**Background**

Stamping shops that make brackets, terminals and small housings run progressive dies on coil strip. Many of their punch presses are worn and spoil the dies. They want a new punch press of the 60 US ton class that takes the die sets they already own. We expect to build 24 a year, at a middle price.

**Goals**

- 534 kN, centred and spread over the die, from 0.7 mm above the bottom of the stroke. No permanent set at 1.5 times that.
- At least 45 mm of stroke, at 120 to 350 strokes a minute, continuous or single.
- One setter adjusts the die height to 0.05 mm, and it stays there in running.
- No lubricating oil on the strip.

**Constraints**

- Die sets: 160 to 195 mm high when closed. Upper shoes up to 680 x 450 mm and 100 kg, held by M16 bolts on a 170 x 180 mm grid. Lower shoes up to 800 x 600 mm, held by M20 bolts in two standard 22 mm T-slots 340 mm apart. The long side lies along the strip.
- Strip up to 280 mm wide enters at one end, where the buyer's feeder is mounted, and leaves at the other.
- Dies are changed from the front and rear. Nobody may reach the die while the slide moves; safety distances follow ISO 13855. Loss of air or power must stop the slide.
- Floor space 2.2 x 1.6 m, headroom 3.4 m, and a 7,500 kg crane.
- Supply: 460 V three-phase, and shop air at 6 bar.
- Indoor factory floor, two shifts a day.

The maker is a general machinery builder. It cuts, bends and welds plate, heat treats, turns, mills, grinds, paints and assembles, and buys from foundries, forges, steel stockholders and the usual suppliers of drives, pneumatics, hydraulics and controls.

---

## Force, torque and energy

I size the drive for 534 kN at 0.8 mm above the bottom, a little more than asked. With a 25.4 mm throw and 241 mm rods the force acts on a 6.6 mm lever: 3.5 kN m. Friction in the bushes, at a coefficient of 0.04, adds 534 x 0.04 x (95 + 55.5 mm) = 3.2 kN m. With the wrist pins' share I take 6.9 kN m.

Full force over the last 0.8 mm costs 0.43 kJ of work and about 0.77 kJ of friction, so 1.2 kJ a stroke. At 350 strokes a minute that is 7 kW, hence an 11 kW motor on a frequency converter.

## Main choices

| Question | Chosen | Rejected, and why |
|---|---|---|
| Power | Crank and flywheel | Hydraulic: 534 kN at 250 bar needs 0.021 m² of piston; at 350 strokes of 50.8 mm a minute that is about 760 l/min on the way down |
| Frame | Four columns, open at the ends | Gap frame: a 300 mm throat and a 400 mm deep back put the force 500 mm off centre. The 267 kN m of bending tilts the slide against the die |
| Crank | Two eccentrics clamped on a straight bar | One-piece crank: needs split rods and bushes, and at 1,231 mm is longer than our lathe takes |
| Motor | Above the crown | Beside the flywheel: 940 mm centres make the press about 1.77 m wide, over the 1.6 m allowed |

## A frame that strip can run through

Bed, two uprights and crown are welded separately and pulled together by four M48 x 3 rods inside 203 x 152 mm box columns. The columns stand 355.6 mm apart, so strip passes between them.

Each rod is stretched to 200 kN. At 1.5 times the rated force each corner sees another 200 kN, but the columns (9,900 mm²) are much stiffer than the rods (1,810 mm²). The joints stay closed to about 235 kN, and the rod rises to 231 kN, or 144 MPa in its thread. The force circulates in this frame; the legs carry weight and, at 350 strokes a minute, 34 kN of inertia.

## Crank and slide

Two rods 300 mm apart keep the slide level. The 190 mm eccentrics leave 14 mm of wall on their thin side round the 111 mm shaft. At overload each carries 400 kN between bush centres 237.6 mm apart: 22 kN m, or 165 MPa in the shaft, before the notch effect of the flats.

Four ball rails with eight preloaded carriages guide the slide without play. Plain gibs would need running clearance, which the die would feel.

## Setting the die height

Each rod ends in a fork on an 80 mm screw. One worm turns both 48-tooth wheels, whose threads run on the screws, so the slide moves parallel. A turn gives 6/48 = 0.125 mm, and a dial mark 0.005 mm. A split clamp on each screw stops hammering in the thread. The price is 406 turns for the full 50.8 mm.

Two 160 mm air cylinders lift the slide with 22 kN at 5.5 bar.

## Starting and stopping

Air engages the clutch and springs set the brake, so a lost supply stops the slide. The piston has 0.082 m², giving 45 kN at 5.5 bar, less 22 kN of springs. Six lining faces at 195 mm mean radius and a friction of 0.35 carry 9.5 kN m. Two clutch plates instead of three would carry 6.3 kN m, too little. The brake holds 20 kN x 2 x 0.195 m x 0.35 = 2.7 kN m.

## Keeping oil and hands out of the die

Pressure oil feeds the eight bushes. Spent oil falls through an opening in the crown's floor into a gutter in the slide's cover, runs through the slide and returns by hose. The guides take grease through nipples, as nothing would collect shots of oil there.

Light curtains stand at front and rear, 336 mm from the slide's edge. Mesh and a sliding plate close each window, up to the air cylinder's bracket, but for a 310 x 20 mm slot that is set to the strip. The near plate is notched to slip over the oil pipe, and guards the die without a feeder too. Above the brackets a hand could pass: up to 180 mm is free below the clutch shield at the near end, and 50 to 60 mm under and over the control box at the far one. Three screwed-on sheets close these gaps, with slots for the air hose and the oil lines.

## Materials and processes at 24 a year

| Pieces | Material | Process, and what it asks |
|---|---|---|
| Legs, bed, uprights, crown, slide | S235 plate and box section | Cut, welded, stress relieved; joint faces carry 0.5 mm to grind |
| Bolster | C45 | Flame cut, slotted, ground; entry pockets for T-nuts |
| Tie rods | 42CrMo4 | Bar, threaded at both ends |
| Shaft, eccentrics, wrist pins | 42CrMo4 | Shaft milled and ground from bar, the others turned and ground; lead-ins |
| Rods, forks | C45 | Cut or milled, then bored |
| Bushes, worm wheels | Phosphor bronze | Turned; wheels hobbed |
| Flywheel | Cast iron | Sand cast; 2° draft, 15 mm fillets |
| Clutch discs and plates | C45 | Turned, or laser cut and ground flat |
| Guards, screens | S235 | Laser cut, rolled, bent, painted |

Bought: motor, belts, bearings, rails, cylinders, seals, linings, valves, receivers, oil unit, curtains, controls and fasteners.

## Assembly

1. Level the legs, hang the tie rods in the bed, and screw on bed and bolster.
2. Build rods, forks, screws and worm gear on the bench and lower them into the slide.
3. Stand up the uprights and fit the slide on its guides.
4. Lower the crown over the rods and stretch them.
5. Pass the shaft through bushes and eccentrics and clamp these.
6. Fit the sheet above the near cylinder's bracket, then brake, clutch, motor, the guard's back, flywheel and belts, then the other guards, air, oil and wiring.

## Check against the brief

| Target | Verdict |
|---|---|
| 534 kN at 0.7 mm | Torque met with new linings at 5.5 bar: 9.5 against 6.9 kN m; missed fully worn: 6.3 at 5.2 |
| 1.5 times, no set | To be tested at 800 kN. Highest hand figure: 240 MPa in the forks' floors; screw necks 101 MPa |
| Stroke 45 mm | Met: 50.8 mm |
| 120 to 350 a minute | Speed met: motor at about 530 to 1,550 rpm. Full force missed below about 200; heat of single strokes not yet calculated |
| Height to 0.05 mm, held | Setting met: 0.005 mm a mark; holding missed above about 220 strokes a minute until the air cylinders are larger, see below; otherwise to be tested |
| No oil on strip | Missed as it stands: the gutter may throw oil above about 200 strokes a minute |
| Die sets | Met: 152 to 203 mm closed, faces 686 x 457 and 813 x 610 mm, 22 mm slots 340 mm apart, M16 threads on the grid; a 100 kg die needs about 2.2 bar in the cylinders; access 864 mm wide |
| Strip 280 mm | Met at the far end: 310 mm slot. To be tested behind the near one's, as wide, where the oil hose moves within 10 mm of the strip's edge and needs a clip. The feeder's shelf is 180 x 195 mm; its bolts and load must be asked of the buyer |
| ISO 13855 | To be tested: about 325 mm estimated, 336 mm there, if the upper die stays within the slide's face; reach over and under the curtains (690 to 1,590 mm high) still wants a sum, perhaps longer ones |
| Stop on lost air or power | Met by the springs; stopping time to be tested |
| Floor space, headroom | Met: about 1.9 x 1.35 x 3.06 m; cables stand out up to 100 mm more |
| Crane | Met: about 5,900 kg |
| Supply | 460 V met; air at 5.5 of 6 bar, but for the dip below |
| Two shifts | Not shown: up to 336,000 strokes a day; fatigue of forks and shaft must be worked out |
| Middle price | Not costed |

Trade-offs and open points:

- The clutch's pressure switch trips at 5.2 bar, where new linings carry 8.5 kN m. At 4.8 bar they would carry (0.082 m² x 480 kPa - 22 kN) x 6 x 0.195 m x 0.35 = 7.1 kN m, hardly more than the 6.9 needed. Fully worn ones carry only about 5 kN m at 4.8 bar and 6.3 at 5.2, so for full-force work they must be changed after 6 mm of wear in all. Filling clutch and pipes (1.7 l) takes the 9 l tank to 5.5 x 9/10.7 = 4.6 bar until it refills; to stay at 5.2 it needs about 30 l. Whether the dip trips the switch is to be tested.
- Above about 220 strokes a minute the slide's inertia exceeds the air cylinders' lift: at 350, with the weight, it takes 43 kN. The bushes' 0.36 mm of play can then open and lower the die, so larger cylinders are needed.
- The air hose must come off to open the right guard door.
- The bent air pipes still need unions.
- At full force the bushes make 0.77 kJ x 350/60 s = 4.5 kW; 1 l/min of oil, 40 °C warmer, removes 1.1. The oil unit must grow: rods and slide 5 °C above the columns lower the die 0.05 mm.

To do next; none of it is in the model that follows yet, and all four points hold up its release:

1. The gutter needs a splash cover, tested at 350 strokes a minute.
2. The guides' greasing interval has to be worked out for so short a stroke.
3. At 120 strokes a minute the flywheel's rim stores only 2 kJ (25 kg m²), so full-force work belongs above about 200. To slow no more at 120 than now at 200, the rim needs 25 x (200/120)² = 69 kg m²: a larger flywheel, for which guard, shaft and run-up have to be worked out again.
4. The larger air cylinders, air tank and oil unit named above have to be chosen and fitted in.

design.py (build123d, millimetres) builds the pieces and their assembly, and ends with product, the parts list, where each made piece names the folder of its shop programs. Its other words: bodies: what moves as one, the first standing still; joins: how the copies of a body hold; joints: a tree, each at 0 in the pose drawn; after: joints that move first; holds_by: the pair that keeps a setting, or hand, or load; stops: copies that meet at the end of a range; loops: pins that close a linkage; couples: gears, screws, belts and cables; springs: their two ends; cables: drawn only; order: each copy with the way it comes from, and how far; show: about six seconds of the product at work; comes_out: pulls right out; carries: the load of its use; yearly: how many are made in a year; spec: the ratings, loads, sizes and flows of such a product. Part 1 of 5:

FILE: design.py
"""60-ton straight-side double-crank punch press. The flywheel end is -y, the front +x; the slide is at the top of its stroke."""
from collections import namedtuple
from functools import cache
from math import asin, atan, cos, degrees, hypot, pi, radians, sin, sqrt, tan

from build123d import *


# ---- Ratings
FORCE, STROKE, SHUT_HEIGHT, ADJUST, WINDOW = 534000, 50.8, 203, 50.8, 355.6

# ---- Frame: four corners of 8 x 6 inch box section, each with a tie rod inside
BOX_W, BOX_D, BOX_WALL, BOX_R = 203.2, 152.4, 15.88, 22
CORNER_X, CORNER_Y = (WINDOW + BOX_W) / 2, 508
OUTER_X, INNER_Y, OUTER_Y = CORNER_X + BOX_W / 2, CORNER_Y - BOX_D / 2, CORNER_Y + BOX_D / 2
LEG_Z, BED_Z, CROWN_Z, SHAFT_Z = 400, 762, 1890, 2012
PLATE, THICK, LIP = 25.4, 50.8, 5  # the two usual plates; how far a flange stands out
FACING = 0.5  # ground off a weldment's joint faces, guide seats and die face once it is stress relieved and straightened; the mill can't take one
TIE_D, TIE_PITCH, TIE_THREAD, TIE_HOLE, TIE_NUT_D, TIE_NUT_H, TIE_END = 48, 3, 120, 50, 90, 48, 8
TIE_PASS, KEEPER, KEEPER_H = 90, 75, 24  # the holes between the two nuts pass the thin nut on which a rod hangs in the bed
TIE_GRIP = 50  # thread above the top nut, for the tensioner that stretches each rod to 200 kN and for eye nuts that lift the press
DOWEL_D, DOWEL_L, DOWEL_X = 16, 40, 110  # spring pins

# ---- Legs
LEG_Y, FOOT_W, FOOT_D, ANCHOR_X, ANCHOR_Y, ANCHOR_D, BOSS_T, LEVEL_Y = 600, 1240, 430, 578, 150, 28, 6.35, 85
LEG_TOP_W, LEG_TOP_D, LEG_TOP_T, LEG_TOP_SHIFT = 810, 432, 38.1, 14
TUNNEL, PEDESTAL_FOOT, PEDESTAL_TOP, PEDESTAL_D, PEDESTAL_T, PEDESTAL_R = 300, 375, 248, 390, 12.7, 22
PEDESTAL_H = LEG_Z - LEG_TOP_T - PLATE
FLARE = atan((PEDESTAL_FOOT - PEDESTAL_TOP) / PEDESTAL_H)
KEY_W, KEY_H, KEY_T = 130, 45, 12.7

# ---- Bed, bolster, uprights, crown
BED_TOP_T, FLOOR_T = THICK - FACING, PLATE - FACING
BED_H, BEAM_X, BEAM_T, BED_BAND = BED_Z - BED_TOP_T - LEG_Z - PLATE, 240, 38.1, 10
BOLSTER_W, BOLSTER_L, BOLSTER_T, SCRAP_W, SCRAP_L = 610, 813, 101, 160, 400
SLOT_X, SLOT_W, SLOT_FOOT, SLOT_FOOT_H, SLOT_DEPTH = 170, 22, 38, 16, 40  # T-slots DIN 650-22 for M20 die bolts
ENTRY_W, ENTRY_L = 40, 45  # a pocket at each slot's end, into which a 35 mm DIN 508 nut drops
FLANGE_T = 19.05
UPRIGHT_T = FLANGE_T - FACING
COLUMN_Z, COLUMN_H = BED_Z + UPRIGHT_T, CROWN_Z - BED_Z - 2 * UPRIGHT_T
CROWN_H, CROWN_X, WEB_T = 495, 333.6, 76.2
DAM, DAM_Y, LIMBER_D, LIMBER_X, FITTING_HOLE = 12.7, -480, 30, 120, 40  # the crown's floor catches the outer bushes' oil, which runs under the webs to the opening over the slide
WEB_Z, LID_Z = CROWN_Z + FLOOR_T, CROWN_Z + FLOOR_T + CROWN_H + THICK

# ---- Crank: two eccentrics clamped on flats of a ground bar, as a one-piece shaft is longer than the lathe
SHAFT_D, BAR_D, JOURNAL_D, SHAFT_FAR, SHAFT_SEAT, CROSS_PIN_D, CROSS_PIN_L = 110, 111, 110.9, 280, -500, 25, 140
THROW, ROD_Y, ECCENTRIC_D, ECCENTRIC_W, COLLAR_D, COLLAR_W = STROKE / 2, 150, 190, 78, 190, 60
SADDLE_L, SADDLE_W, SADDLE_T, SADDLE_GAP = 170, 56, 50, 0.5  # the gap stays open, so that the screws draw the eccentric onto the shaft
FLAT_AT, FLAT_W, FLAT_R = JOURNAL_D / 2 - 12, 64, 3  # the flat is wider than its key: each eccentric is set to its bush's flange with a feeler
STUB_D, STUB_SEAT, SPIGOT_L, SPIGOT_PRESS, END_HOLE, RESOLVER_L, TETHER_T = 25, 20, 30, 0.05, 60, 58, 8  # the resolver's drive
STUB_FLAT_AT, STUB_FLAT_L = STUB_SEAT / 2 - 1.5, 14  # the rotor's set screw bears on a flat, so that the crank's angle can't slip
NOSE_L, NOSE_TAPER = 4, 0.4  # leads the shaft into the bushes
OIL_GROOVE, V_RING, V_RING_BORE = 6, 9, 108  # pressure oil runs round each bush in a groove; a V-ring, stretched on, keeps it from the brake
BUSH_D, BUSH_FLANGE, BUSH_FLANGE_T, END_PLAY, PRESS = 130, 160, 10, 0.5, 0.09  # a bush's bore is turned PRESS larger, and closes as it goes in
OIL_PIN_D, OIL_PIN_L, OIL_PIN_BACK, FITTING_D = 8, 20, 1.5, 10  # a hollow pin in the oil hole keeps a bush from turning
ROD_L, ROD_T, BIG_BORE, BIG_R, SMALL_BORE, SMALL_R, WRIST_D, FITTING_FLAT = 241, 76.2, 210, 138, 82, 56, 70, 1
FORK_W, FORK_L, FORK_H, FORK_FLOOR, FORK_GAP, FORK_R, WRIST_H = 100, 140, 168, 50, ROD_T + 0.8, 9, 115
WRIST_Z = SHAFT_Z + THROW - ROD_L

# ---- Slide and shut-height adjuster
SLIDE_W, SLIDE_L, FACE_T, END_T, DECK_T, COVER_T = 457, 686, 76.2 - FACING, PLATE - FACING, THICK - FACING, THICK - FACING
CLAMP_W, CLAMP_BACK, CLAMP_JAW, CLAMP_T, CLAMP_SLIT, PINCH_Y = 170, 62, 76, 31.75, 3, -58  # grips a screw's shank, so that its thread doesn't hammer
GUTTER_X, GUTTER_Y, GUTTER_W, GUTTER_DEPTH, DRAIN_Y = 184, 300, 16, 15, 100  # leads the crank's spent oil onto the worm and into the slide; it leaves by the slide's near end
OUTLET_X, OUTLET_RISE, OUTLET_D, OUTLET_PITCH, BARB_OUT, BARB_L = -120, 16, 16, 1.5, 25, 40
SLIDE_Z, COVER_Z = BED_Z + BOLSTER_T + SHUT_HEIGHT + STROKE, WRIST_Z - WRIST_H - CLAMP_T - COVER_T
WALL_Z, WALL_H = SLIDE_Z + FACE_T, COVER_Z - SLIDE_Z - FACE_T
RAIL_X, RAIL_L, RAIL_W, RAIL_H, RAIL_PITCH, GUIDE_H, CARRIAGE_L, CARRIAGE_W, CARRIAGE_PITCH, NIPPLE_Z = 190, 400, 34, 29, 80, 55, 112.4, 70, 176, 43
GIB_W, GIB_H, GIB_T, GIB_X, PAD_T = 190, 300, 38.1 - FACING, 245, 6.35 - FACING
SHIM_W, SHIM_T = 130, 1.9  # gib shims are fitted to the weldments at assembly; at their mean thickness
WASHER_T, WHEEL_PLAY = 2.5, 0.6  # the play lies above the wheels: the counterbalance lifts the deck against them, and the screw clamps keep it there
WALL_X, WALL_Y = SLIDE_W / 2 - LIP, INNER_Y - PAD_T - SHIM_T - GIB_T - GUIDE_H
RAIL_Z = WALL_Z + WALL_H / 2
GIB_Z = RAIL_Z - (STROKE + ADJUST) / 2
MODULE, TEETH, WORM_D, WORM_L, WORM_HUB_D, WORM_HUB_L, BACKLASH = 5, 48, 59, 70, 46, 26, 0.4
HELIX, WORM_PIN_AT = asin(MODULE / WORM_D), (WORM_L + WORM_HUB_L) / 2
LEAD, WHEEL_D = pi * MODULE / cos(HELIX), MODULE * TEETH / cos(HELIX)
WHEEL_W, SHOULDER_D, SHOULDER_H, PILOT_D, PILOT_H, RELIEF_D, RELIEF_H = 40, 170, 76, 100, 15, 84, 21
TWIST = degrees(2 * WHEEL_W * tan(HELIX) / WHEEL_D)
SCREW_D, SCREW_PITCH, SCREW_PLAIN, SCREW_NECK, NECK_L, STOP_D, STOP_T = 80, 6, 97, 71, 14, 94, 12.7
DECK_Z = COVER_Z - WASHER_T - SHOULDER_H - WHEEL_PLAY
WORM_Z, SCREW_L = DECK_Z + SHOULDER_H / 2, WRIST_Z - WRIST_H - DECK_Z + PILOT_H + ADJUST
PILLAR_D, PILLAR_WALL, PILLAR_H = 170, 22, DECK_Z - DECK_T - WALL_Z
SPINDLE_D, SPINDLE_FROM, SPINDLE_L, SQUARE, SQUARE_L, WORM_BUSH_D, WORM_PIN_D = 30, -250, 528, 22, 25, 38, 8
SET_COLLAR_D, SET_COLLAR_W, SPINDLE_PLAY = 45, 16, 0.2  # DIN 705
DIAL_D, DIAL_T, DIAL_GAP, TICKS, TICK_W, TICK_L, TICK_DEPTH, LOCK_R = 100, 20, 4, 25, 1.6, 8, 0.5, 32  # a tick is 0.005 mm

# ---- Counterbalance
BALANCE_Z, BALANCE_H, BALANCE_W, STRAP_W, STRAP_X, SEAT_W, SEAT_D = 1132, 250, 320, 86, 187, 270, 205
CYLINDER_Y, CYLINDER_D, CYLINDER_H, RAM_D = 490, 176, 300, 40
ARM_W, ARM_FROM, ARM_TO = 190, 232, 530
SURGE_Y, SURGE_D, SURGE_H = 355, 270, 440  # the receiver into which the cylinders breathe

# ---- Clutch and brake, measured outward from the brake's back face
# At 5.5 bar the three clutch plates carry 9.5 kN m, of which the rated force takes 6.9; without air the brake holds 2.7 kN m.
CLUTCH_Y, DISC_D, DISC_T, HUB_D, HUB_TAIL, BOSS_D, BOSS_H = -602, 410, 25, 170, 40, 365, 37
PIN_SLOT_W, PIN_SLOT_L, PIN_SLOT_R, PIN_SLOT_DEPTH = CROSS_PIN_D + 0.1, CROSS_PIN_L + 12, 8, (HUB_TAIL + CROSS_PIN_D) / 2
LINING_ID, LINING_T, CORE_T, MIDDLE_T, PISTON_T, RECESS = 370, 4, 6, 9, 56, 30
BRAKE_PLATE_D = 450  # wider than its linings, as two ears take the whole torque
PISTON_TRAVEL, CLUTCH_PLATES = 3, 3  # the piston has 9 mm more to follow the linings' wear
PACK = CORE_T + 2 * LINING_T
PISTON_AT = DISC_T + PACK
PLATE_AT = PISTON_AT + PISTON_T + PISTON_TRAVEL
PACKS_AT = DISC_T, *(PLATE_AT + k * (PACK + MIDDLE_T) for k in range(CLUTCH_PLATES))
BACKING_AT = PACKS_AT[-1] + PACK
AIR_AT, AIR_D, PORT_D, PORT_PITCH = 68, 10, 26.44, 1.814  # G3/4
SEALS, CORD, SEAL_GROOVE, SEAL_DEPTH = ((BOSS_D, 56), (HUB_D, 86)), 5, 6.5, 4.1  # bore, place
SPRING_R, SPRING_D, SPRING_WIRE, SPRING_COILS, SPRING_FREE, POCKET_D, PISTON_POCKET, BACKING_POCKET = 126, 52, 7.5, 8, 133, 54, 18, 15
SPRING_L = PISTON_POCKET + BACKING_AT - PISTON_AT - PISTON_T + BACKING_POCKET
GUIDE_PINS_N, GUIDE_PIN_D, GUIDE_PIN_L, GUIDE_STUB, GUIDE_POCKET, HUB_SCREW_R = 12, 28, 72, 25, 21, 70  # a spring stands between each two pins
GUIDE_PIN_R = (LINING_ID - GUIDE_PIN_D) / 2 - 1.5  # the pins centre the clutch plates until the drive pins are in
PIN_D, PIN_HEX, PIN_COLLAR, PIN_THREAD, PIN_PITCH, PIN_RELIEF, BRAKE_PIN_L, BRAKE_STUD = 40, 46, 12, 24, 3, 6, 45, 31
DRIVE_PIN_D, DRIVE_THREAD, DRIVE_HEAD, DRIVE_PIN_L = 32, 36, 18, 144  # screwed in through the flywheel once that is on
DRIVE_R, DRIVE_COUNT, EAR_R, BRAKE_BOSS_D, BRAKE_BOSS_T, SPOT_D, SPOT_DEPTH = 245, 6, 38, 80, 31.75, 56, 1.5

# ---- Flywheel and belts
FLYWHEEL_Y, FLYWHEEL_D, FLYWHEEL_W, RIM_T, FLYWHEEL_WEB, FLYWHEEL_HUB = -800, 900, 150, 50, 35, 255
BEARING_D, BEARING_W, BEARING_SHOULDER, SLEEVE_D, CAP_D, CAP_T, CAP_BORE, CAP_RECESS = 170, 28, 156, 121, 128, 20, 44, 2
SEAT_DEPTHS = BEARING_W, BEARING_W + 0.5  # the outer seat is deeper, so that the end cap doesn't load the balls
SHAFT_END = FLYWHEEL_Y - FLYWHEEL_W - CAP_RECESS / 2
SEAT_FIT, HOUSING_FIT = SHAFT_D + 0.01, BEARING_D - 0.03  # k5 and N7 for bearing 6022 with C3 play
BELT_W, BELT_H, BELT_TOP, BELT_FLANK, GROOVE_DEPTH, BELTS_AT = 17, 11, 4.2, radians(20), 14, (27, 46, 65)  # B section
RIM_R = FLYWHEEL_D / 2 + BELT_TOP - BELT_H  # a V-flat drive: the belts lie in the pulley's grooves and flat on the flywheel's rim
PULLEY_D, PULLEY_W, PULLEY_HUB, PULLEY_HUB_L, PULLEY_AT = 200, 70, 80, 25, 11
MOTOR_X, MOTOR_Y, MOTOR_Z, MOTOR_H, MOTOR_D, MOTOR_SHAFT, MOTOR_KEY = -350, -783, 2885, 160, 315, 42, 12  # IEC 160M
BASE_X, BASE_Y, BASE_W, BASE_D, STUD_D, STUD_L, NUT_H, TAKE_UP = -185, -400, 690, 640, 24, 360, 21.5, 20
BASE_Z, CENTRES = MOTOR_Z - MOTOR_H - PLATE, hypot(MOTOR_X, MOTOR_Z - SHAFT_Z)
TILT = asin(-MOTOR_X / CENTRES)  # the line of centres, from upright

# ---- Guards
GUARD_Y, GUARD_BACK_Y, GUARD_R, GUARD_T = -1000, -745, 525, 3.04
NOSE_R, RIM_W = GUARD_R + MOTOR_X, GUARD_BACK_Y - GUARD_Y - GUARD_T
DOOR_W, DOOR_H, DOOR_T, DOOR_GAP, DOOR_LAP, UNION_HOLE, FINGER_HOLE, FINGER_DROP = 330, 676, 1.9, 1, 30, 100, 26, 118
HINGE_W, HINGE_T, HINGE_PIN, KNUCKLES, DOOR_BAR_W, DOOR_BAR_T = 50, 1.2, 3.2, 23, 110, 6.35
CUP_D, CUP_BORE, CUP_H, EYE_D, EYE_HOLE, EYE_AT = 50, 40, 20, 44, 24, 700  # a cup behind the finger hole, and an eye to hoist the guard by
KNUCKLE_R = HINGE_PIN / 2 + HINGE_T
LUG, LUG_T, LUG_L, LUG_HOLE, LUG_AT, SPACER_D, SPACER_WALL, SPACER_RISE, BACK_HOLE = 38.1, 6.35, 40, 22, (150, 720), 40, 13, 280, 600
SHROUD_R, SHROUD_W, THIN = 480, 148, 1.9
SHIELD_R, VENT_L, VENT_W, VENT_X, VENT_PITCH = 485, 50, 8, 420, 16  # two half discs close the shroud on the crown's side
APRON_W, APRON_DROP, APRON_SLOPE, APRON_ANGLE, APRON_R = 840, 45, 285, 45, 3  # oil drips from its edge into the slide's gutter
MESH_PITCH, MESH_WIRE, MESH_T, MESH_CELLS, MESH_OPEN, MESH_Z, MESH_WASHER = 24, 5, 4.76, (20, 14), (14, 11), 785, 1.5  # cut from sheet
GATE_W, GATE_H, GATE_DROP, GATE_RISE, STRIP_W, STRIP_H = 490, 260, 28, 20, 310, 20  # shuts a window but for a slot that is set to the strip
PIPE_NOTCH, BAFFLE_W, BAFFLE_X, BAFFLE_FOOT, BAFFLES_H = 20, 460, 212, 32, (200, 54, 44)  # baffles shut the windows above the counterbalance's brackets
SHELF_W, SHELF_D, SHELF_T, SHELF_BAR_W, SHELF_BAR_H = 180, 195, 12.7, 260, 48
POST_X, POST_Y, POST, POST_WALL, POST_R, POST_FROM, POST_TO, POST_PLATE, POST_PLATE_T = 565, CORNER_Y, 38.1, 6.35, 9.5, 424, 1815, 66, 12.7
BRACKET_L, BRACKET_W, BRACKET_H, BRACKET_T, BRACKET_R, BRACKET_HOLE_Y, BRACKET_HOLE_Z = 222, 90, 53, 4.76, 6, 22, 36
POST_L = POST_TO - POST_FROM - 2 * POST_PLATE_T
SCREEN_W, SCREEN_H, SCREEN_Z, SCREEN_T, DIAMOND, STRAND = 169, 1330, 455, 3.04, (22, 42), 3.2  # expanded metal, cut from sheet
EDGE_W, EDGE_D, EDGE_AT, NOTCH_H = 9.53, 25.4, 121, 30  # a flat bar stiffens each screen, and one is notched for the air lines
POST_HOLES_Z, POST_HOLE = (565, 990, 1415), 6
CURTAIN_Z, CURTAIN_L, CURTAIN_W, CURTAIN_CAP = 1140, 900, 34, 36

# ---- Air
PIPE_D, PIPE_WALL, PIPE_R, THREAD_L, ELBOW_L = 26.9, 2.9, 55, 14, 33  # 3/4 inch pipe
SMALL_PORT, SMALL_PITCH, SWITCH_RISE = 13.16, 1.337, 200  # G1/4
AIR_BORE, HOSE_D = 19, 26
UNION_Y, HOSE_ANGLE, HOSE_CORNER, HOSE_L, PIPE_ANGLE, PIPE_REACH = -1055, 33, 128, 285, 56, 550
CORNER = Pos(0, UNION_Y, SHAFT_Z) * Rot(0, 90 - HOSE_ANGLE, 0) * Pos(0, 0, HOSE_CORNER) * Rot(0, HOSE_ANGLE - PIPE_ANGLE, 0)
PIPE_X, _, PIPE_Z = (CORNER * Pos(0, 0, PIPE_REACH)).position
VALVE_X, VALVE_Y, VALVE, STAY_Y = 100, 120, 120, -400
TANK_X, TANK_Y, TANK_Z, TANK_D, TANK_H, TANK_PORT = -598, 250, 1950, 178, 426, 70
FILTER_X, FILTER_Y, FILTER_Z, FILTER, SHUT_OFF_L = -418, -617, 1305, 60, 28
MANIFOLD_X, MANIFOLD_Y, MANIFOLD, BLOW_DOWN_L = -340, -400, 70, 290
# The black pipes are bent instead of screwed from nipples and elbows
FEED_PIPE = [(FILTER_X, FILTER_Y - FILTER / 2 + THREAD_L, FILTER_Z), (FILTER_X, -725, FILTER_Z), (FILTER_X, -725, 1460), (FILTER_X, -380, 1460),
             (FILTER_X, -380, 1850), (FILTER_X, TANK_Y, 1850), (TANK_X, TANK_Y, 1850), (TANK_X, TANK_Y, TANK_Z + THREAD_L - 10)]
TANK_PIPE = [(TANK_X, TANK_Y - TANK_D / 2 + 4, TANK_Z + TANK_PORT), (TANK_X, 70, TANK_Z + TANK_PORT), (TANK_X, 70, 2180), (-515, VALVE_Y, 2260),
             (-515, VALVE_Y, PIPE_Z), (VALVE_X - VALVE / 2 + THREAD_L, VALVE_Y, PIPE_Z)]
OIL_D, OIL_WALL, OIL_R, OIL_X, OIL_Z = 17.2, 2.3, 36, -152, 600
OIL_PIPE = [(OIL_X, 10 + PLATE - INNER_Y - 20, OIL_Z), (OIL_X, -625, OIL_Z), (OIL_X, -625, 860), (OIL_X, -480, 860)]
STATION_X, STATION_Z, CONTROL_Z, CONTROL_H = -305, 930, 1630, 380
GLAND_OUT, GLAND_H, STOP_Z, STOP_H = 130, 20, 1400, 84
LUBE_W, LUBE_D, LUBE_H, PUMP_L, DIVIDER_X, DIVIDER_Z, DIVIDER_W, DIVIDER_H = 260, 340, 170, 210, 300, 980, 76, 180

# ---- Standard screws: pitch, clearance hole, cap head, hexagon key, spanner
THREAD = {6: (1, 6.6, 10, 5, 10), 8: (1.25, 9, 13, 6, 13), 10: (1.5, 11, 16, 8, 16), 12: (1.75, 13.5, 18, 10, 18),
          16: (2, 17.5, 24, 14, 24), 20: (2.5, 22, 30, 17, 30), 24: (3, 25, 36, 19, 36)}
UP, DOWN, CUT = (Align.CENTER, Align.CENTER, Align.MIN), (Align.CENTER, Align.CENTER, Align.MAX), Mode.SUBTRACT
Screws = namedtuple("Screws", "d length places")


def end(x, y, z):
    """A place whose z points to the flywheel end."""
    return Location((x, y, z), (90, 0, 0))


def side(x, y, z):
    """A place whose z points to the front."""
    return Location(Plane((x, y, z), x_dir=(0, 1, 0), z_dir=(1, 0, 0)))


def under(x, y, z):
    return Location((x, y, z), (180, 0, 0))


def both(*places):
    """The places, then the same turned half round the press."""
    return [*places, *(Rot(0, 0, 180) * p for p in places)]


def grid(xs, ys, z=0):
    return [Pos(x, y, z) for y in ys for x in xs]


def pair(size):
    return -size, size


def ring(radius, count, z=0, start=0):
    return [Rot(0, 0, start + 360 * k / count) * Pos(radius, 0, z) for k in range(count)]


def on(bases, places):
    return [base * place for base in bases for place in places]


# ---- Where the pieces stand
HERE, FLIP = Location(), Rot(180, 0, 0)
CORNERS = both(*grid(pair(CORNER_X), [-CORNER_Y]))
LEGS = both(Pos(0, -LEG_Y, 0))
ANCHORS = grid(pair(ANCHOR_X), pair(ANCHOR_Y), PLATE)
PEDESTALS = on(LEGS, both(Pos(TUNNEL / 2, 0, PLATE)))
LEG_TOPS = on(LEGS, [Pos(0, LEG_TOP_SHIFT, LEG_Z - LEG_TOP_T)])

BED_FLOOR, BED_TOP, BOLSTER = Pos(0, 0, LEG_Z), Pos(0, 0, BED_Z - BED_TOP_T), Pos(0, 0, BED_Z)
BED_POSTS = both(Pos(CORNER_X, -CORNER_Y, LEG_Z + PLATE), Pos(CORNER_X, CORNER_Y, LEG_Z + PLATE))
BED_ENDS = both(end(0, PLATE - INNER_Y, LEG_Z + PLATE))
COLUMNS = on(CORNERS, [Pos(0, 0, COLUMN_Z)])
CROWN_POSTS, LID = on(CORNERS, [Pos(0, 0, WEB_Z)]), Pos(0, 0, LID_Z - THICK)
WEB_Y = ROD_Y + ECCENTRIC_W / 2 + END_PLAY + BUSH_FLANGE_T
WEBS = [end(0, WEB_T / 2, SHAFT_Z), *both(end(0, WEB_Y + WEB_T, SHAFT_Z)), end(0, WEB_T - INNER_Y, SHAFT_Z)]
CRANKS = both(end(0, -ROD_Y, SHAFT_Z))

SADDLES = on(CRANKS, [Pos(0, -FLAT_AT, -(ECCENTRIC_W + COLLAR_W) / 2) * Rot(90, 0, 0)])
RESOLVER, STUB = (Rot(0, 0, 180) * end(0, -y, SHAFT_Z) for y in (INNER_Y, SHAFT_FAR))
RODS = [end(0, y + ROD_T / 2, SHAFT_Z + THROW) for y in pair(ROD_Y)]
FORKS, CLAMPS = (grid([0], pair(ROD_Y), z) for z in (WRIST_Z - WRIST_H, COVER_Z + COVER_T))
WHEELS = grid([0], pair(ROD_Y), DECK_Z)
COVER, DIAL = Pos(0, 0, COVER_Z), side(WALL_X + DIAL_GAP + SPINDLE_PLAY, 0, WORM_Z)
SHAFT_COLLAR = Rot(0, 0, 180) * side(WALL_X + DIAL_GAP, 0, WORM_Z)
SLIDE_ENDS, SLIDE_SIDES = both(end(0, END_T - WALL_Y, WALL_Z)), both(side(WALL_X - PLATE, 0, WALL_Z))
OUTLETS = on(SLIDE_ENDS, [Pos(OUTLET_X, OUTLET_RISE, END_T)])
RAILS = both(*(end(x, -WALL_Y, RAIL_Z) for x in pair(RAIL_X)))
CARRIAGES = on(RAILS, grid([0], [GIB_Z - RAIL_Z + y for y in pair(CARRIAGE_PITCH / 2)]))
GIBS = both(end(-GIB_X, -WALL_Y - GUIDE_H, GIB_Z) * Rot(0, 0, 180), end(GIB_X, -WALL_Y - GUIDE_H, GIB_Z))
SHIMS = on(GIBS, [Pos(25, 0, GIB_T)])
ARMS = both(Pos(0, -CYLINDER_Y, COVER_Z + COVER_T))
STRAPS = both(end(-STRAP_X, -OUTER_Y, BALANCE_Z + BALANCE_H / 2) * Rot(0, 0, 180), end(STRAP_X, -OUTER_Y, BALANCE_Z + BALANCE_H / 2))
SEATS = both(Pos(0, -CYLINDER_Y, BALANCE_Z))
CYLINDERS = on(SEATS, [Pos(0, 0, FLANGE_T)])
CLUTCH, FLYWHEEL, SHAFT = end(0, CLUTCH_Y, SHAFT_Z), end(0, FLYWHEEL_Y, SHAFT_Z), end(0, SHAFT_END, SHAFT_Z)
BACKING, CAP = CLUTCH * Pos(0, 0, BACKING_AT), FLYWHEEL * Pos(0, 0, FLYWHEEL_W)
CROSS_PIN = CLUTCH * Pos(0, 0, -HUB_TAIL / 2) * Rot(-90, 0, 0)
SPRINGS, GUIDE_PINS, HUB_PINS = ring(SPRING_R, GUIDE_PINS_N, start=180 / GUIDE_PINS_N), ring(GUIDE_PIN_R, GUIDE_PINS_N), on([BACKING], ring(HUB_SCREW_R, 4, DOWEL_L / 2))
AIR_HOLES = on(on([CLUTCH], ring(HUB_D / 2, 3, AIR_AT, start=90)), [Rot(0, 90, 0)])
BRAKE_BOSSES = [end(x, -OUTER_Y, SHAFT_Z) for x in pair(CORNER_X)]
DRIVE_PINS = on([FLYWHEEL], ring(DRIVE_R, DRIVE_COUNT, FLYWHEEL_WEB - SPOT_DEPTH))
MOTOR, BASE = Pos(MOTOR_X, MOTOR_Y, MOTOR_Z - MOTOR_H), Pos(BASE_X, BASE_Y, BASE_Z)
PULLEY = end(MOTOR_X, FLYWHEEL_Y - PULLEY_AT, MOTOR_Z) * Rot(0, 0, 90)
STUDS = grid((-140, 120), (-540, -130))
GUARD_BACK, GUARD_FACE = end(0, GUARD_BACK_Y, SHAFT_Z), end(0, GUARD_Y + GUARD_T, SHAFT_Z)
LEAN = Rot(0, 0, degrees(TILT))
FLANKS = [LEAN * Rot(0, 0, -degrees(TILT)) * Pos(-GUARD_R, 0, 0), LEAN * Rot(0, 0, degrees(TILT)) * Pos(GUARD_R, 0, 0) * Rot(0, 0, 180)]
LUGS = on([GUARD_BACK], [FLANKS[k] * Pos(GUARD_T, way * y, GUARD_T) for k, way in enumerate((1, -1)) for y in LUG_AT])
DOORS = [end(0, GUARD_Y, SHAFT_Z), end(0, GUARD_Y - DOOR_T, SHAFT_Z) * Rot(0, 180, 0)]
HINGES = on([end(0, GUARD_Y, SHAFT_Z)], ring(DOOR_GAP + DOOR_W + 4, 2))
DOOR_BAR, SHIELDS = GUARD_FACE * Pos(0, 0, -DOOR_BAR_T), on([end(0, -OUTER_Y - LIP, SHAFT_Z)], ring(0, 2))
CUP, EYE = DOOR_BAR * Pos(0, -FINGER_DROP, -CUP_H), GUARD_BACK * FLANKS[1] * Pos(0, -EYE_AT, 110)
SPACERS = on([end(0, -OUTER_Y, SHAFT_Z)], grid(pair(CORNER_X), pair(SPACER_RISE)))
SPACER_L = -GUARD_BACK_Y - OUTER_Y
POSTS = both(*grid(pair(POST_X), [-POST_Y]))
BRACKETS = both(*(Pos(OUTER_X, y, z) for z in (POST_FROM - BRACKET_T, POST_TO) for y in pair(POST_Y)))
CURTAINS = on(POSTS, [end(0, POST / 2, CURTAIN_Z) * Rot(0, 180, 0)])
SCREENS = both(*(end(way * (POST_X - 3), -POST_Y - POST / 2, SCREEN_Z + SCREEN_H / 2) * Rot(0, 0, 90 + 90 * way) * Pos(SCREEN_W / 2, 0) for way in pair(1)))
SHELF_BAR = end(0, -OUTER_Y - BED_BAND, BED_Z - SHELF_BAR_H / 2)
APRONS = both(side(OUTER_X + LIP, 0, WEB_Z))
MESHES, STATION = both(end(0, -OUTER_Y, MESH_Z)), end(STATION_X, -OUTER_Y, STATION_Z)
BAFFLES = [*both(end(0, -OUTER_Y, BALANCE_Z + BALANCE_H + 1)), Rot(0, 0, 180) * end(0, -OUTER_Y, CONTROL_Z + CONTROL_H / 2 + 3)]  # the last is over the control box
CONTROL, DIVIDER, EARTH = (Rot(0, 0, 180) * end(x, -OUTER_Y, z) for x, z in ((0, CONTROL_Z), (-DIVIDER_X, DIVIDER_Z), (300, 1340)))
LUBRICATOR, PUMP = LEGS[1] * Pos(0, 0, PLATE), end(0, 150, LUBE_H + 55)
STOPS = [side(POST_X + POST / 2, POST_Y, STOP_Z), Rot(0, 0, 180) * end(330, -OUTER_Y, 1180)]  # at the front, and under the control box
TANK, SURGE = Pos(TANK_X, TANK_Y, TANK_Z), Pos(0, SURGE_Y, LID_Z)
SWITCHES = [place * Pos(0, d / 2 + 10, SWITCH_RISE) * Rot(-90, 0, 0) for place, d in ((TANK, TANK_D), (SURGE, SURGE_D))]
TANK_DRAIN, GAUGE_PORT = TANK * under(-32, 0, -10), side(-FILTER / 2, 0, 0) * FLIP
TANK_BRACKET = end(-CROWN_X - PLATE, TANK_Y + 12.7, TANK_Z + TANK_H / 2)
FITTINGS = [*on(WEBS, [Pos(0, WEB_Z - SHAFT_Z, WEB_T / 2) * Rot(90, 0, 0)]),
            *on(RODS, [Pos(0, BIG_R - FITTING_FLAT, ROD_T / 2) * Rot(-90, 0, 0), Pos(SMALL_R - FITTING_FLAT, -ROD_L, ROD_T / 2) * Rot(0, 90, 0)])]
OIL_PINS = [*on(WEBS, [Pos(0, -BAR_D / 2 - OIL_PIN_BACK, WEB_T / 2) * Rot(90, 0, 0)]), *on(RODS, [Pos(0, ECCENTRIC_D / 2 + OIL_PIN_BACK, ROD_T / 2) * Rot(-90, 0, 0)])]

# ---- Screws: size, length, and where each head bears; all but those that are undone in use go in with thread locker
LEVEL_SCREWS = Screws(16, 70, on(LEGS, grid(pair(ANCHOR_X), pair(LEVEL_Y), 70)))
LEG_SCREWS = Screws(20, 50, grid(pair(335), pair(400), LEG_Z + PLATE))
BOLSTER_SCREWS = Screws(20, 110, grid(pair(260), pair(360), BED_Z + BOLSTER_T - 22))
RAIL_SCREWS = Screws(8, 35, on(RAILS, grid([0], [RAIL_PITCH * k for k in range(-2, 3)], RAIL_H - 12)))
CARRIAGE_SCREWS = Screws(8, 40, on(CARRIAGES, grid(pair(25), pair(25), GUIDE_H + GIB_T - 9)))
GIB_SCREWS = Screws(16, 65, on(on(GIBS, grid([60], (-110, 0, 110))), [FLIP]))
COVER_SCREWS = Screws(12, 70, on([COVER], grid(pair(WALL_X - PLATE / 2), range(-250, 251, 100), COVER_T) + grid(pair(120), pair(WALL_Y - END_T / 2), COVER_T)))
CLAMP_SCREWS = Screws(12, 55, on(CLAMPS, grid(pair(68), pair(30), CLAMP_T)))
PINCH_SCREWS = Screws(16, 120, on(CLAMPS, [side(CLAMP_W / 2, PINCH_Y, CLAMP_T / 2)]))
SADDLE_SCREWS = Screws(16, 80, on(SADDLES, grid(pair(68), pair(14), SADDLE_T)))
RESOLVER_SCREWS = Screws(6, 20, on([RESOLVER], grid(pair(58), [0], TETHER_T)))
ROTOR_SCREW = Screws(6, 10, [RESOLVER * Pos(0, STUB_FLAT_AT + 10, RESOLVER_L + 6) * Rot(-90, 0, 0)])
FORK_SCREWS = Screws(12, 55, on(FORKS, grid(pair(17), pair(17), FORK_FLOOR - 13)))
STOP_SCREWS = Screws(12, 35, on(on(FORKS, grid(pair(20), [0], -SCREW_L - STOP_T)), [FLIP]))
LOCK_SCREW = Screws(10, 30, [DIAL * Pos(0, -LOCK_R, 30 - DIAL_GAP - SPINDLE_PLAY)])
SET_SCREWS = Screws(10, 16, [DIAL * Pos(0, SPINDLE_D / 2 + 16, DIAL_T / 2) * Rot(-90, 0, 0), PULLEY * end(0, -MOTOR_SHAFT / 2 - 16, -PULLEY_HUB_L / 2)])
COLLAR_SCREW = Screws(8, 8, [SHAFT_COLLAR * Pos(0, SPINDLE_D / 2 + 8, SET_COLLAR_W / 2) * Rot(-90, 0, 0)])
ARM_SCREWS = Screws(12, 45, on(ARMS, grid(pair(50), (CYLINDER_Y - 250, CYLINDER_Y - 278), PLATE)))
BALANCE_SCREWS = Screws(16, 45, on(STRAPS, grid([21], (-90, 0, 90), PLATE)))
CYLINDER_SCREWS = Screws(12, 35, on(on(SEATS, grid(pair(50), pair(50))), [FLIP]))
CLUTCH_SCREWS = Screws(12, 45, on([BACKING], ring(HUB_SCREW_R, 8, DISC_T, start=22.5)))
CAP_SCREWS = Screws(12, 45, on([CAP], ring(39, 4, CAP_T, start=45)))
MOTOR_SCREWS = Screws(12, 45, on([MOTOR], grid(pair(127), (108, 318), 20)))
SPACER_SCREWS = Screws(12, 180, on(SPACERS, [Pos(0, 0, SPACER_L + GUARD_T)]))
RIM_SCREWS = Screws(6, 10, on(LUGS, [Pos(-GUARD_T, 0, LUG_HOLE) * Rot(0, -90, 0)]))
DOOR_SCREWS = Screws(6, 12, on([end(0, GUARD_Y - DOOR_T, SHAFT_Z)], [p for way in (1, -1) for p in grid((28 * way, 190 * way), pair((DOOR_H - DOOR_LAP) / 2))]))
SHIELD_HOLES = grid(pair(120), [LID_Z - THICK / 2 - SHAFT_Z], GUARD_T), grid(pair(220), [SHAFT_Z - CROWN_Z - FLOOR_T / 2], GUARD_T)  # into lid and floor
SHIELD_SCREWS = Screws(8, 16, [shield * hole for shield, holes in zip(SHIELDS, SHIELD_HOLES) for hole in holes])
APRON_HOLES = grid((-360, 0, 360), [-FLOOR_T / 2])
APRON_SCREWS = Screws(8, 20, on(on(APRONS, APRON_HOLES), [Pos(0, 0, THIN)]))
MESH_HOLES = grid(pair(9.5 * MESH_PITCH), [7.5 * MESH_PITCH + MESH_WIRE / 2], MESH_T + MESH_WASHER)
MESH_SCREWS = Screws(8, 20, on(on(MESHES, [Pos(0, 0, GUARD_T)]), MESH_HOLES))
BAFFLE_SCREWS = Screws(8, 16, [p for baffle, y in zip(BAFFLES, (147, 28, 22)) for p in on([baffle], grid(pair(BAFFLE_X), [y], GUARD_T))])
SHELF_SCREWS = Screws(12, 35, on([SHELF_BAR], grid(pair(110), [0], SHELF_T)))
BRACKET_SCREWS = Screws(10, 20, on(BRACKETS, [side(BRACKET_T, y, BRACKET_HOLE_Z) for y in pair(BRACKET_HOLE_Y)]))
POST_SCREWS = Screws(10, 16, on(POSTS, [under(0, 0, POST_FROM - BRACKET_T), Pos(0, 0, POST_TO + BRACKET_T)]))
CURTAIN_SCREWS = Screws(6, 10, on(CURTAINS, grid([0], pair(CURTAIN_L / 2 + CURTAIN_CAP + 12), 3)))
STATION_SCREWS = Screws(6, 16, on([STATION], grid(pair(22), [-64], 3)))
CONTROL_SCREWS = Screws(10, 20, on([CONTROL], grid(pair(CORNER_X), pair(CONTROL_H / 2 + 20), 4)))
LUBE_SCREWS = Screws(8, 20, on([LUBRICATOR], grid(pair(100), [LUBE_D / 2 + 20], 4)) + on([DIVIDER], grid([0], pair(DIVIDER_H / 2 + 15), 4)))
EMERGENCY_SCREWS = Screws(6, 10, on(STOPS, grid([0], pair(STOP_H / 2 + 12), 3)))
EARTH_SCREW = Screws(8, 16, [EARTH * Pos(0, 0, 1.8)])
FILTER_SCREWS = Screws(8, 20, [Rot(0, 0, 180) * side(OUTER_X + 3, 520, FILTER_Z + z) for z in pair(16)])
TANK_SCREWS = Screws(12, 20, on([TANK_BRACKET], grid([-85], pair(90), 12.7 + 6)))
VALVE_SCREWS = Screws(10, 30, grid([VALVE_X], [VALVE_Y + y for y in pair(VALVE / 2 + 15)], LID_Z + 12)
                      + grid([MANIFOLD_X], [MANIFOLD_Y + y for y in pair(MANIFOLD / 2 + 15)], LID_Z + 12) + grid(pair(SURGE_D / 2 + 20), [SURGE_Y], LID_Z + 12))


# ---- Features that many pieces share; `at` is where the piece stands
def drill(places, d, depth, at=HERE, point=False):
    """Holes along each place's -z."""
    with BuildPart() as bit:
        with BuildSketch(Plane.XZ):
            Polygon((0, 0), (0, -depth - point * d / 2 / tan(radians(59))), (d / 2, -depth), (d / 2, 0), align=None)
        revolve(axis=Axis.Z)
    with Locations(*on([at.inverse()], places)):
        add(bit.part, mode=CUT)


def clear(screws, at, sunk=False):
    _, hole, head, _, _ = THREAD[screws.d]
    drill(screws.places, hole, screws.length, at)
    if sunk:
        drill(on(screws.places, [FLIP]), head + 2, 30, at)


def tap(screws, at, blind=False):
    pitch = THREAD[screws.d][0]
    drill(screws.places, screws.d, screws.length + (2 * pitch if blind else 30), at)
    if blind:
        drill(screws.places, screws.d - pitch, screws.length + 4 * pitch, at, point=True)

def oil_hole(place, depth, at):
    """M10 x 1 for a fitting, then the size of the hollow pin."""
    for d, length in (FITTING_D, 8), (FITTING_D - 1, 11), (OIL_PIN_D, depth):
        drill([place], d, length, at)


def oil_groove(bore, width):
    """Round the middle of a bush, as deep as its hollow pin stands back."""
    step(bore + 2 * OIL_PIN_BACK, (width - OIL_GROOVE) / 2, (width + OIL_GROOVE) / 2, CUT)


def slab(w, h, t, r=0, x=0, y=0):
    """A plate on z = 0 with its middle at x, y."""
    with BuildPart() as p:
        with BuildSketch(), Locations((x, y)):
            RectangleRounded(w, h, r) if r else Rectangle(w, h)
        extrude(amount=t)
    return p.part


def step(d, z0, z1, mode=Mode.ADD):
    """A turned diameter from z0 to z1."""
    with Locations((0, 0, z0)):
        Cylinder(d / 2, z1 - z0, align=UP, mode=mode)


def circles(p, *rims):
    """The edges about the axis at each (diameter, z)."""
    return [e for e in p.edges().filter_by(GeomType.CIRCLE) for d, z in rims if abs(2 * e.radius - d) < 1e-3 and (e.arc_center - (0, 0, z)).length < 1e-3]


def hexagon(across, z0, z1, mode=Mode.ADD):
    with BuildPart() as p:
        with BuildSketch(Plane.XY.offset(z0)):
            RegularPolygon(across / 2, 6, major_radius=False)
        extrude(amount=z1 - z0)
    add(p.part, mode=mode)


def sleeve(outside, bore, length, edge=0):
    with BuildPart() as p:
        step(outside, 0, length)
        step(bore, 0, length, CUT)
        if edge:
            chamfer(p.edges().filter_by(GeomType.CIRCLE), edge)
    return p.part

def box_section(w, d, wall, r, length):
    with BuildPart() as p:
        with BuildSketch():
            RectangleRounded(w, d, r)
            RectangleRounded(w - 2 * wall, d - 2 * wall, r - wall, mode=CUT)
        extrude(amount=length)
    return p.part


def bent_pipe(points, d, wall, radius):
    with BuildPart() as p:
        with BuildLine() as path:
            FilletPolyline(*points, radius=radius)
        with BuildSketch(Plane(points[0], z_dir=Vector(points[1]) - Vector(points[0]))):
            Circle(d / 2)
            Circle(d / 2 - wall, mode=CUT)
        sweep(path=path.wire())
    return p.part


def pierced(outline, holes, t):
    """A sheet with many holes."""
    return Solid.extrude(Face(outline.face().outer_wire(), holes), (0, 0, t))


def teardrop(inset):
    """The guard's outline round flywheel and pulley."""
    big, small = GUARD_R - inset, NOSE_R - inset
    with BuildSketch() as s, Locations(LEAN):
        Circle(big)
        with Locations((0, CENTRES)):
            Circle(small)
        x, y = cos(TILT), sin(TILT)
        Polygon((-big * x, big * y), (big * x, big * y), (small * x, CENTRES + small * y), (-small * x, CENTRES + small * y), align=None)
    return s.sketch


def vee(pitch_d, z, depth):
    """The section of a belt or its groove, in x and y."""
    top, low = pitch_d / 2 + BELT_TOP, BELT_W / 2 - depth * tan(BELT_FLANK)
    return (top, z - BELT_W / 2), (top, z + BELT_W / 2), (top - depth, z + low), (top - depth, z - low)


# ---- Legs
def make_foot_plate():
    with BuildPart() as p:
        add(slab(FOOT_W, FOOT_D, PLATE, 25))
        drill(ANCHORS, ANCHOR_D, PLATE)  # for M24 anchor bolts
        tap(LEVEL_SCREWS, LEGS[0])
        tap(LUBE_SCREWS, LEGS[1])
    return p.part


def make_anchor_boss():
    return sleeve(2 * ANCHOR_D, ANCHOR_D, BOSS_T)


def make_pedestal(hand):
    """Half of a U; a whole one would strike the press brake's ram"""
    with BuildPart() as p:
        with BuildSketch(), Locations((PEDESTAL_FOOT, 0)):
            RectangleRounded(2 * PEDESTAL_FOOT, PEDESTAL_D, PEDESTAL_R + PEDESTAL_T)
            RectangleRounded(2 * (PEDESTAL_FOOT - PEDESTAL_T), PEDESTAL_D - 2 * PEDESTAL_T, PEDESTAL_R, mode=CUT)
        extrude(amount=PEDESTAL_H)
        split(bisect_by=Plane((PEDESTAL_FOOT, 0, 0), z_dir=(cos(FLARE), 0, sin(FLARE))), keep=Keep.BOTTOM)
        split(bisect_by=Plane((0, 0, 0), z_dir=(0, hand, 0)))
    return p.part


def make_pedestal_slope():
    length = PEDESTAL_H / cos(FLARE) - PEDESTAL_T * tan(FLARE)
    return slab(PEDESTAL_D - 2 * PEDESTAL_T, length, PEDESTAL_T, y=-length / 2)


def make_leg_top():
    with BuildPart() as p:
        add(slab(LEG_TOP_W, LEG_TOP_D, LEG_TOP_T, 20))
        drill(on(CORNERS, [BED_FLOOR]), TIE_NUT_D + 20, LEG_TOP_T, LEG_TOPS[0])
        tap(LEG_SCREWS, LEG_TOPS[0])
    return p.part


def make_locating_key():
    return slab(KEY_W, KEY_H, KEY_T, y=KEY_H / 2)


# ---- Bed and bolster
def make_bed_floor():
    with BuildPart() as p:
        with BuildSketch():
            RectangleRounded(2 * OUTER_X, 2 * OUTER_Y, BOX_R)
            with Locations(*grid([0], pair(OUTER_Y))):
                Rectangle(WINDOW, 2 * BOX_D, mode=CUT)
            RectangleRounded(SCRAP_W + 120, SCRAP_L + 120, 40, mode=CUT)
        extrude(amount=PLATE)
        drill(on(CORNERS, [Pos(0, 0, PLATE)]), TIE_HOLE, PLATE)
        clear(LEG_SCREWS, BED_FLOOR)
    return p.part


def make_bed_post():
    with BuildPart() as p:
        add(box_section(BOX_W, BOX_D, BOX_WALL, BOX_R, BED_H))
        tap(BRACKET_SCREWS, BED_POSTS[0])
    return p.part


def make_bed_beam():
    return slab(2 * INNER_Y, BED_H, BEAM_T, y=BED_H / 2)


def make_bed_end():
    with BuildPart() as p:
        add(slab(2 * BEAM_X, BED_H, PLATE, y=BED_H / 2))
        drill([end(OIL_X, -INNER_Y, OIL_Z)], 17.5, PLATE, BED_ENDS[0])
    return p.part


def make_bed_top():
    with BuildPart() as p:
        with BuildSketch() as s:
            Rectangle(BOLSTER_W, 2 * CORNER_Y)
            with Locations(*grid([0], pair(CORNER_Y))):
                Rectangle(2 * (OUTER_X + BED_BAND), BOX_D + 2 * BED_BAND)
            fillet(s.vertices(), 15)
            RectangleRounded(SCRAP_W + 20, SCRAP_L + 20, 30, mode=CUT)
        extrude(amount=BED_TOP_T)
        drill(on(CORNERS, [Pos(0, 0, BED_TOP_T)]), TIE_PASS, BED_TOP_T)
        drill(grid(pair(DOWEL_X), pair(CORNER_Y), BED_TOP_T), DOWEL_D, BED_TOP_T)
        tap(BOLSTER_SCREWS, BED_TOP)
        tap(SHELF_SCREWS, BED_TOP, blind=True)
    return p.part


LIFTING_HOLES = grid(pair(90), pair(330), BOLSTER_T)


def make_bolster():
    with BuildPart() as p:
        with BuildSketch():
            RectangleRounded(BOLSTER_W, BOLSTER_L, 6)
            RectangleRounded(SCRAP_W, SCRAP_L, 20, mode=CUT)
        extrude(amount=BOLSTER_T)
        with Locations(*grid(pair(SLOT_X), [0], BOLSTER_T - SLOT_DEPTH)):
            Box(SLOT_W, BOLSTER_L, SLOT_DEPTH, align=UP, mode=CUT)
            Box(SLOT_FOOT, BOLSTER_L, SLOT_FOOT_H, align=UP, mode=CUT)
        with Locations(*grid(pair(SLOT_X), pair(BOLSTER_L / 2), BOLSTER_T - SLOT_DEPTH)):
            add(slab(ENTRY_W, 2 * ENTRY_L, SLOT_DEPTH, 7.9), mode=CUT)
        clear(BOLSTER_SCREWS, BOLSTER, sunk=True)
        drill(LIFTING_HOLES, BOLSTER_SCREWS.d, BOLSTER_T)  # for eye bolts
    return p.part


# ---- Uprights, crown, tie rods
def make_upright_flange():
    with BuildPart() as p:
        add(slab(2 * (OUTER_X + LIP), BOX_D + 2 * LIP, UPRIGHT_T, BOX_R + LIP))
        drill(grid(pair(CORNER_X), [0], UPRIGHT_T), TIE_PASS, UPRIGHT_T)
        drill(grid(pair(DOWEL_X), [0], UPRIGHT_T), DOWEL_D + 0.5, UPRIGHT_T)
    return p.part


def make_column(corner):
    """The four columns differ only in what is screwed to them."""
    with BuildPart() as p:
        add(box_section(BOX_W, BOX_D, BOX_WALL, BOX_R, COLUMN_H))
        for screws in (GIB_SCREWS, BALANCE_SCREWS, BRACKET_SCREWS, SPACER_SCREWS, MESH_SCREWS, STATION_SCREWS, FILTER_SCREWS, CONTROL_SCREWS, LUBE_SCREWS,
                       EMERGENCY_SCREWS, EARTH_SCREW, BAFFLE_SCREWS):
            tap(screws, COLUMNS[corner])
    return p.part


def make_sill():
    return slab(WINDOW, BOX_D, THICK)


def make_crown_floor():
    with BuildPart() as p:
        with BuildSketch():
            RectangleRounded(2 * (OUTER_X + LIP), 2 * (OUTER_Y + LIP), BOX_R + LIP)
            RectangleRounded(490, 2 * WEB_Y, 30, mode=CUT)
            with Locations(*((0, fitting.position.Y) for fitting in FITTINGS[1:4])):
                Circle(FITTING_HOLE / 2, mode=CUT)  # seal welded to the web above
        extrude(amount=FLOOR_T)
        drill(on(CORNERS, [Pos(0, 0, FLOOR_T)]), TIE_PASS, FLOOR_T)
        drill(grid(pair(DOWEL_X), pair(CORNER_Y), FLOOR_T), DOWEL_D, FLOOR_T)
        for screws in APRON_SCREWS, SHIELD_SCREWS:
            tap(screws, Pos(0, 0, CROWN_Z), blind=True)
    return p.part


def make_oil_dam():
    """Seal welded across the crown's floor, between the posts at the flywheel end"""
    return slab(DAM, DAM, WINDOW)


def make_crown_post():
    with BuildPart() as p:
        add(box_section(BOX_W, BOX_D, BOX_WALL, BOX_R, CROWN_H))
        tap(SPACER_SCREWS, CROWN_POSTS[0])
    return p.part


def make_brake_boss():
    return sleeve(BRAKE_BOSS_D, PIN_THREAD, BRAKE_BOSS_T)


def make_crown_wall():
    return slab(2 * INNER_Y, CROWN_H, PLATE, y=CROWN_H / 2)


def make_crown_end():
    """Its hole passes the resolver's shaft, and the spindle that grinds the four bearing seats in line."""
    with BuildPart() as p:
        add(slab(2 * CROWN_X, CROWN_H, PLATE, y=CROWN_H / 2))
        drill([Pos(0, SHAFT_Z - WEB_Z, PLATE)], END_HOLE, PLATE)
        tap(RESOLVER_SCREWS, end(0, INNER_Y, WEB_Z))
    return p.part


WEB_CLAMPS = grid(pair(220), (0, 280), WEB_T)


def make_bearing_web():
    with BuildPart() as p:
        add(slab(2 * CROWN_X, CROWN_H, WEB_T, y=WEB_Z - SHAFT_Z + CROWN_H / 2))
        step(BUSH_D, 0, WEB_T, CUT)
        drill(WEB_CLAMPS, 9, WEB_T)  # hold it on the mill's table
        drill(grid(pair(LIMBER_X), [WEB_Z - SHAFT_Z], WEB_T), LIMBER_D, WEB_T)
        oil_hole(FITTINGS[0], SHAFT_Z - WEB_Z, WEBS[0])
    return p.part


def make_crown_lid():
    with BuildPart() as p:
        add(slab(2 * (OUTER_X + LIP), 2 * (OUTER_Y + LIP), THICK, BOX_R + LIP))
        drill(on(CORNERS, [Pos(0, 0, THICK)]), TIE_HOLE, THICK)
        drill(on(STUDS, [Pos(0, 0, THICK)]), STUD_D, THICK)
        drill(grid(pair(280), pair(315), THICK), STUD_D, THICK)  # for the eye bolts that lift the crown
        for screws in VALVE_SCREWS, SHIELD_SCREWS:
            tap(screws, LID, blind=True)
    return p.part


TIE_FROM = LEG_Z - TIE_NUT_H - TIE_END
TIE_L = LID_Z + TIE_NUT_H + TIE_GRIP - TIE_FROM


def make_tie_rod():
    with BuildPart() as p:
        step(TIE_D, 0, TIE_L)
        chamfer(p.edges().filter_by(GeomType.CIRCLE), 2)
    return p.part


def make_tie_nut():
    with BuildPart() as p:
        add(sleeve(TIE_NUT_D, TIE_D, TIE_NUT_H, 2))
        drill(on(ring(TIE_NUT_D / 2, 6, TIE_NUT_H / 2), [Rot(0, 90, 0)]), 12, 11, point=True)  # for the tommy bar that runs it down
    return p.part


# ---- Crank and rods
def make_crankshaft():
    length, air = SHAFT_FAR - SHAFT_END, CLUTCH_Y - AIR_AT - SHAFT_END
    with BuildPart() as p:
        with Locations((0, 0, -length)):
            Cone(JOURNAL_D / 2 - NOSE_TAPER, JOURNAL_D / 2, NOSE_L, align=UP)
        step(JOURNAL_D, NOSE_L - length, SHAFT_END - SHAFT_SEAT)
        step(SEAT_FIT, SHAFT_END - SHAFT_SEAT, 0)
        for saddle in on([SHAFT.inverse()], SADDLES):
            with BuildSketch(Plane(saddle * side(0, 0, FLAT_W / 2))):
                RectangleRounded(FLAT_W, FLAT_W, FLAT_R)
            extrude(amount=SHAFT_D, both=True, mode=CUT)
        drill([CROSS_PIN * Pos(0, 0, SHAFT_D)], CROSS_PIN_D, 2 * SHAFT_D, SHAFT)
        drill([STUB], STUB_SEAT, SPIGOT_L + 5, SHAFT)
        drill([STUB], STUB_SEAT - 0.5, SPIGOT_L + 5, SHAFT, point=True)
        tap(CAP_SCREWS, SHAFT, blind=True)
        drill([HERE], PORT_D, 20)
        drill([HERE], 24.5, air + 10, point=True)
        drill(AIR_HOLES, AIR_D, HUB_D / 2 - AIR_D / 2, SHAFT)
    return p.part


def make_eccentric():
    back, bore = -ECCENTRIC_W / 2 - COLLAR_W, JOURNAL_D + 0.05
    with BuildPart() as p:
        step(COLLAR_D, back, -ECCENTRIC_W / 2)
        split(bisect_by=Plane.XZ.offset(FLAT_AT - SADDLE_GAP), keep=Keep.BOTTOM)
        with Locations((0, THROW)):
            Cylinder((ECCENTRIC_D - 0.15) / 2, ECCENTRIC_W)
        step(bore, back, ECCENTRIC_W / 2, CUT)
        for mouth in Pos(0, 0, back), under(0, 0, ECCENTRIC_W / 2):  # lead-ins for the shaft
            with Locations(mouth):
                Cone(bore / 2 + 3, bore / 2, 3, align=UP, mode=CUT)
        tap(SADDLE_SCREWS, CRANKS[0], blind=True)
    return p.part


def make_saddle_key():
    with BuildPart() as p:
        add(slab(SADDLE_L, SADDLE_W, SADDLE_T, 4))
        clear(SADDLE_SCREWS, SADDLES[0])
    return p.part


STUB_SHOULDER, STUB_L = INNER_Y - SHAFT_FAR - 2, INNER_Y - SHAFT_FAR + RESOLVER_L + 12


def make_resolver_shaft():
    with BuildPart() as p:
        step(STUB_SEAT + SPIGOT_PRESS, -SPIGOT_L, 0)
        step(STUB_D, 0, STUB_SHOULDER)
        step(STUB_SEAT - 0.04, STUB_SHOULDER, STUB_L)
        chamfer(circles(p, (STUB_SEAT + SPIGOT_PRESS, -SPIGOT_L), (STUB_SEAT - 0.04, STUB_L)), 1)
        with Locations((0, STUB_FLAT_AT, STUB_L)):
            Box(STUB_SEAT, STUB_SEAT, STUB_FLAT_L, align=(Align.CENTER, Align.MIN, Align.MAX), mode=CUT)
    return p.part
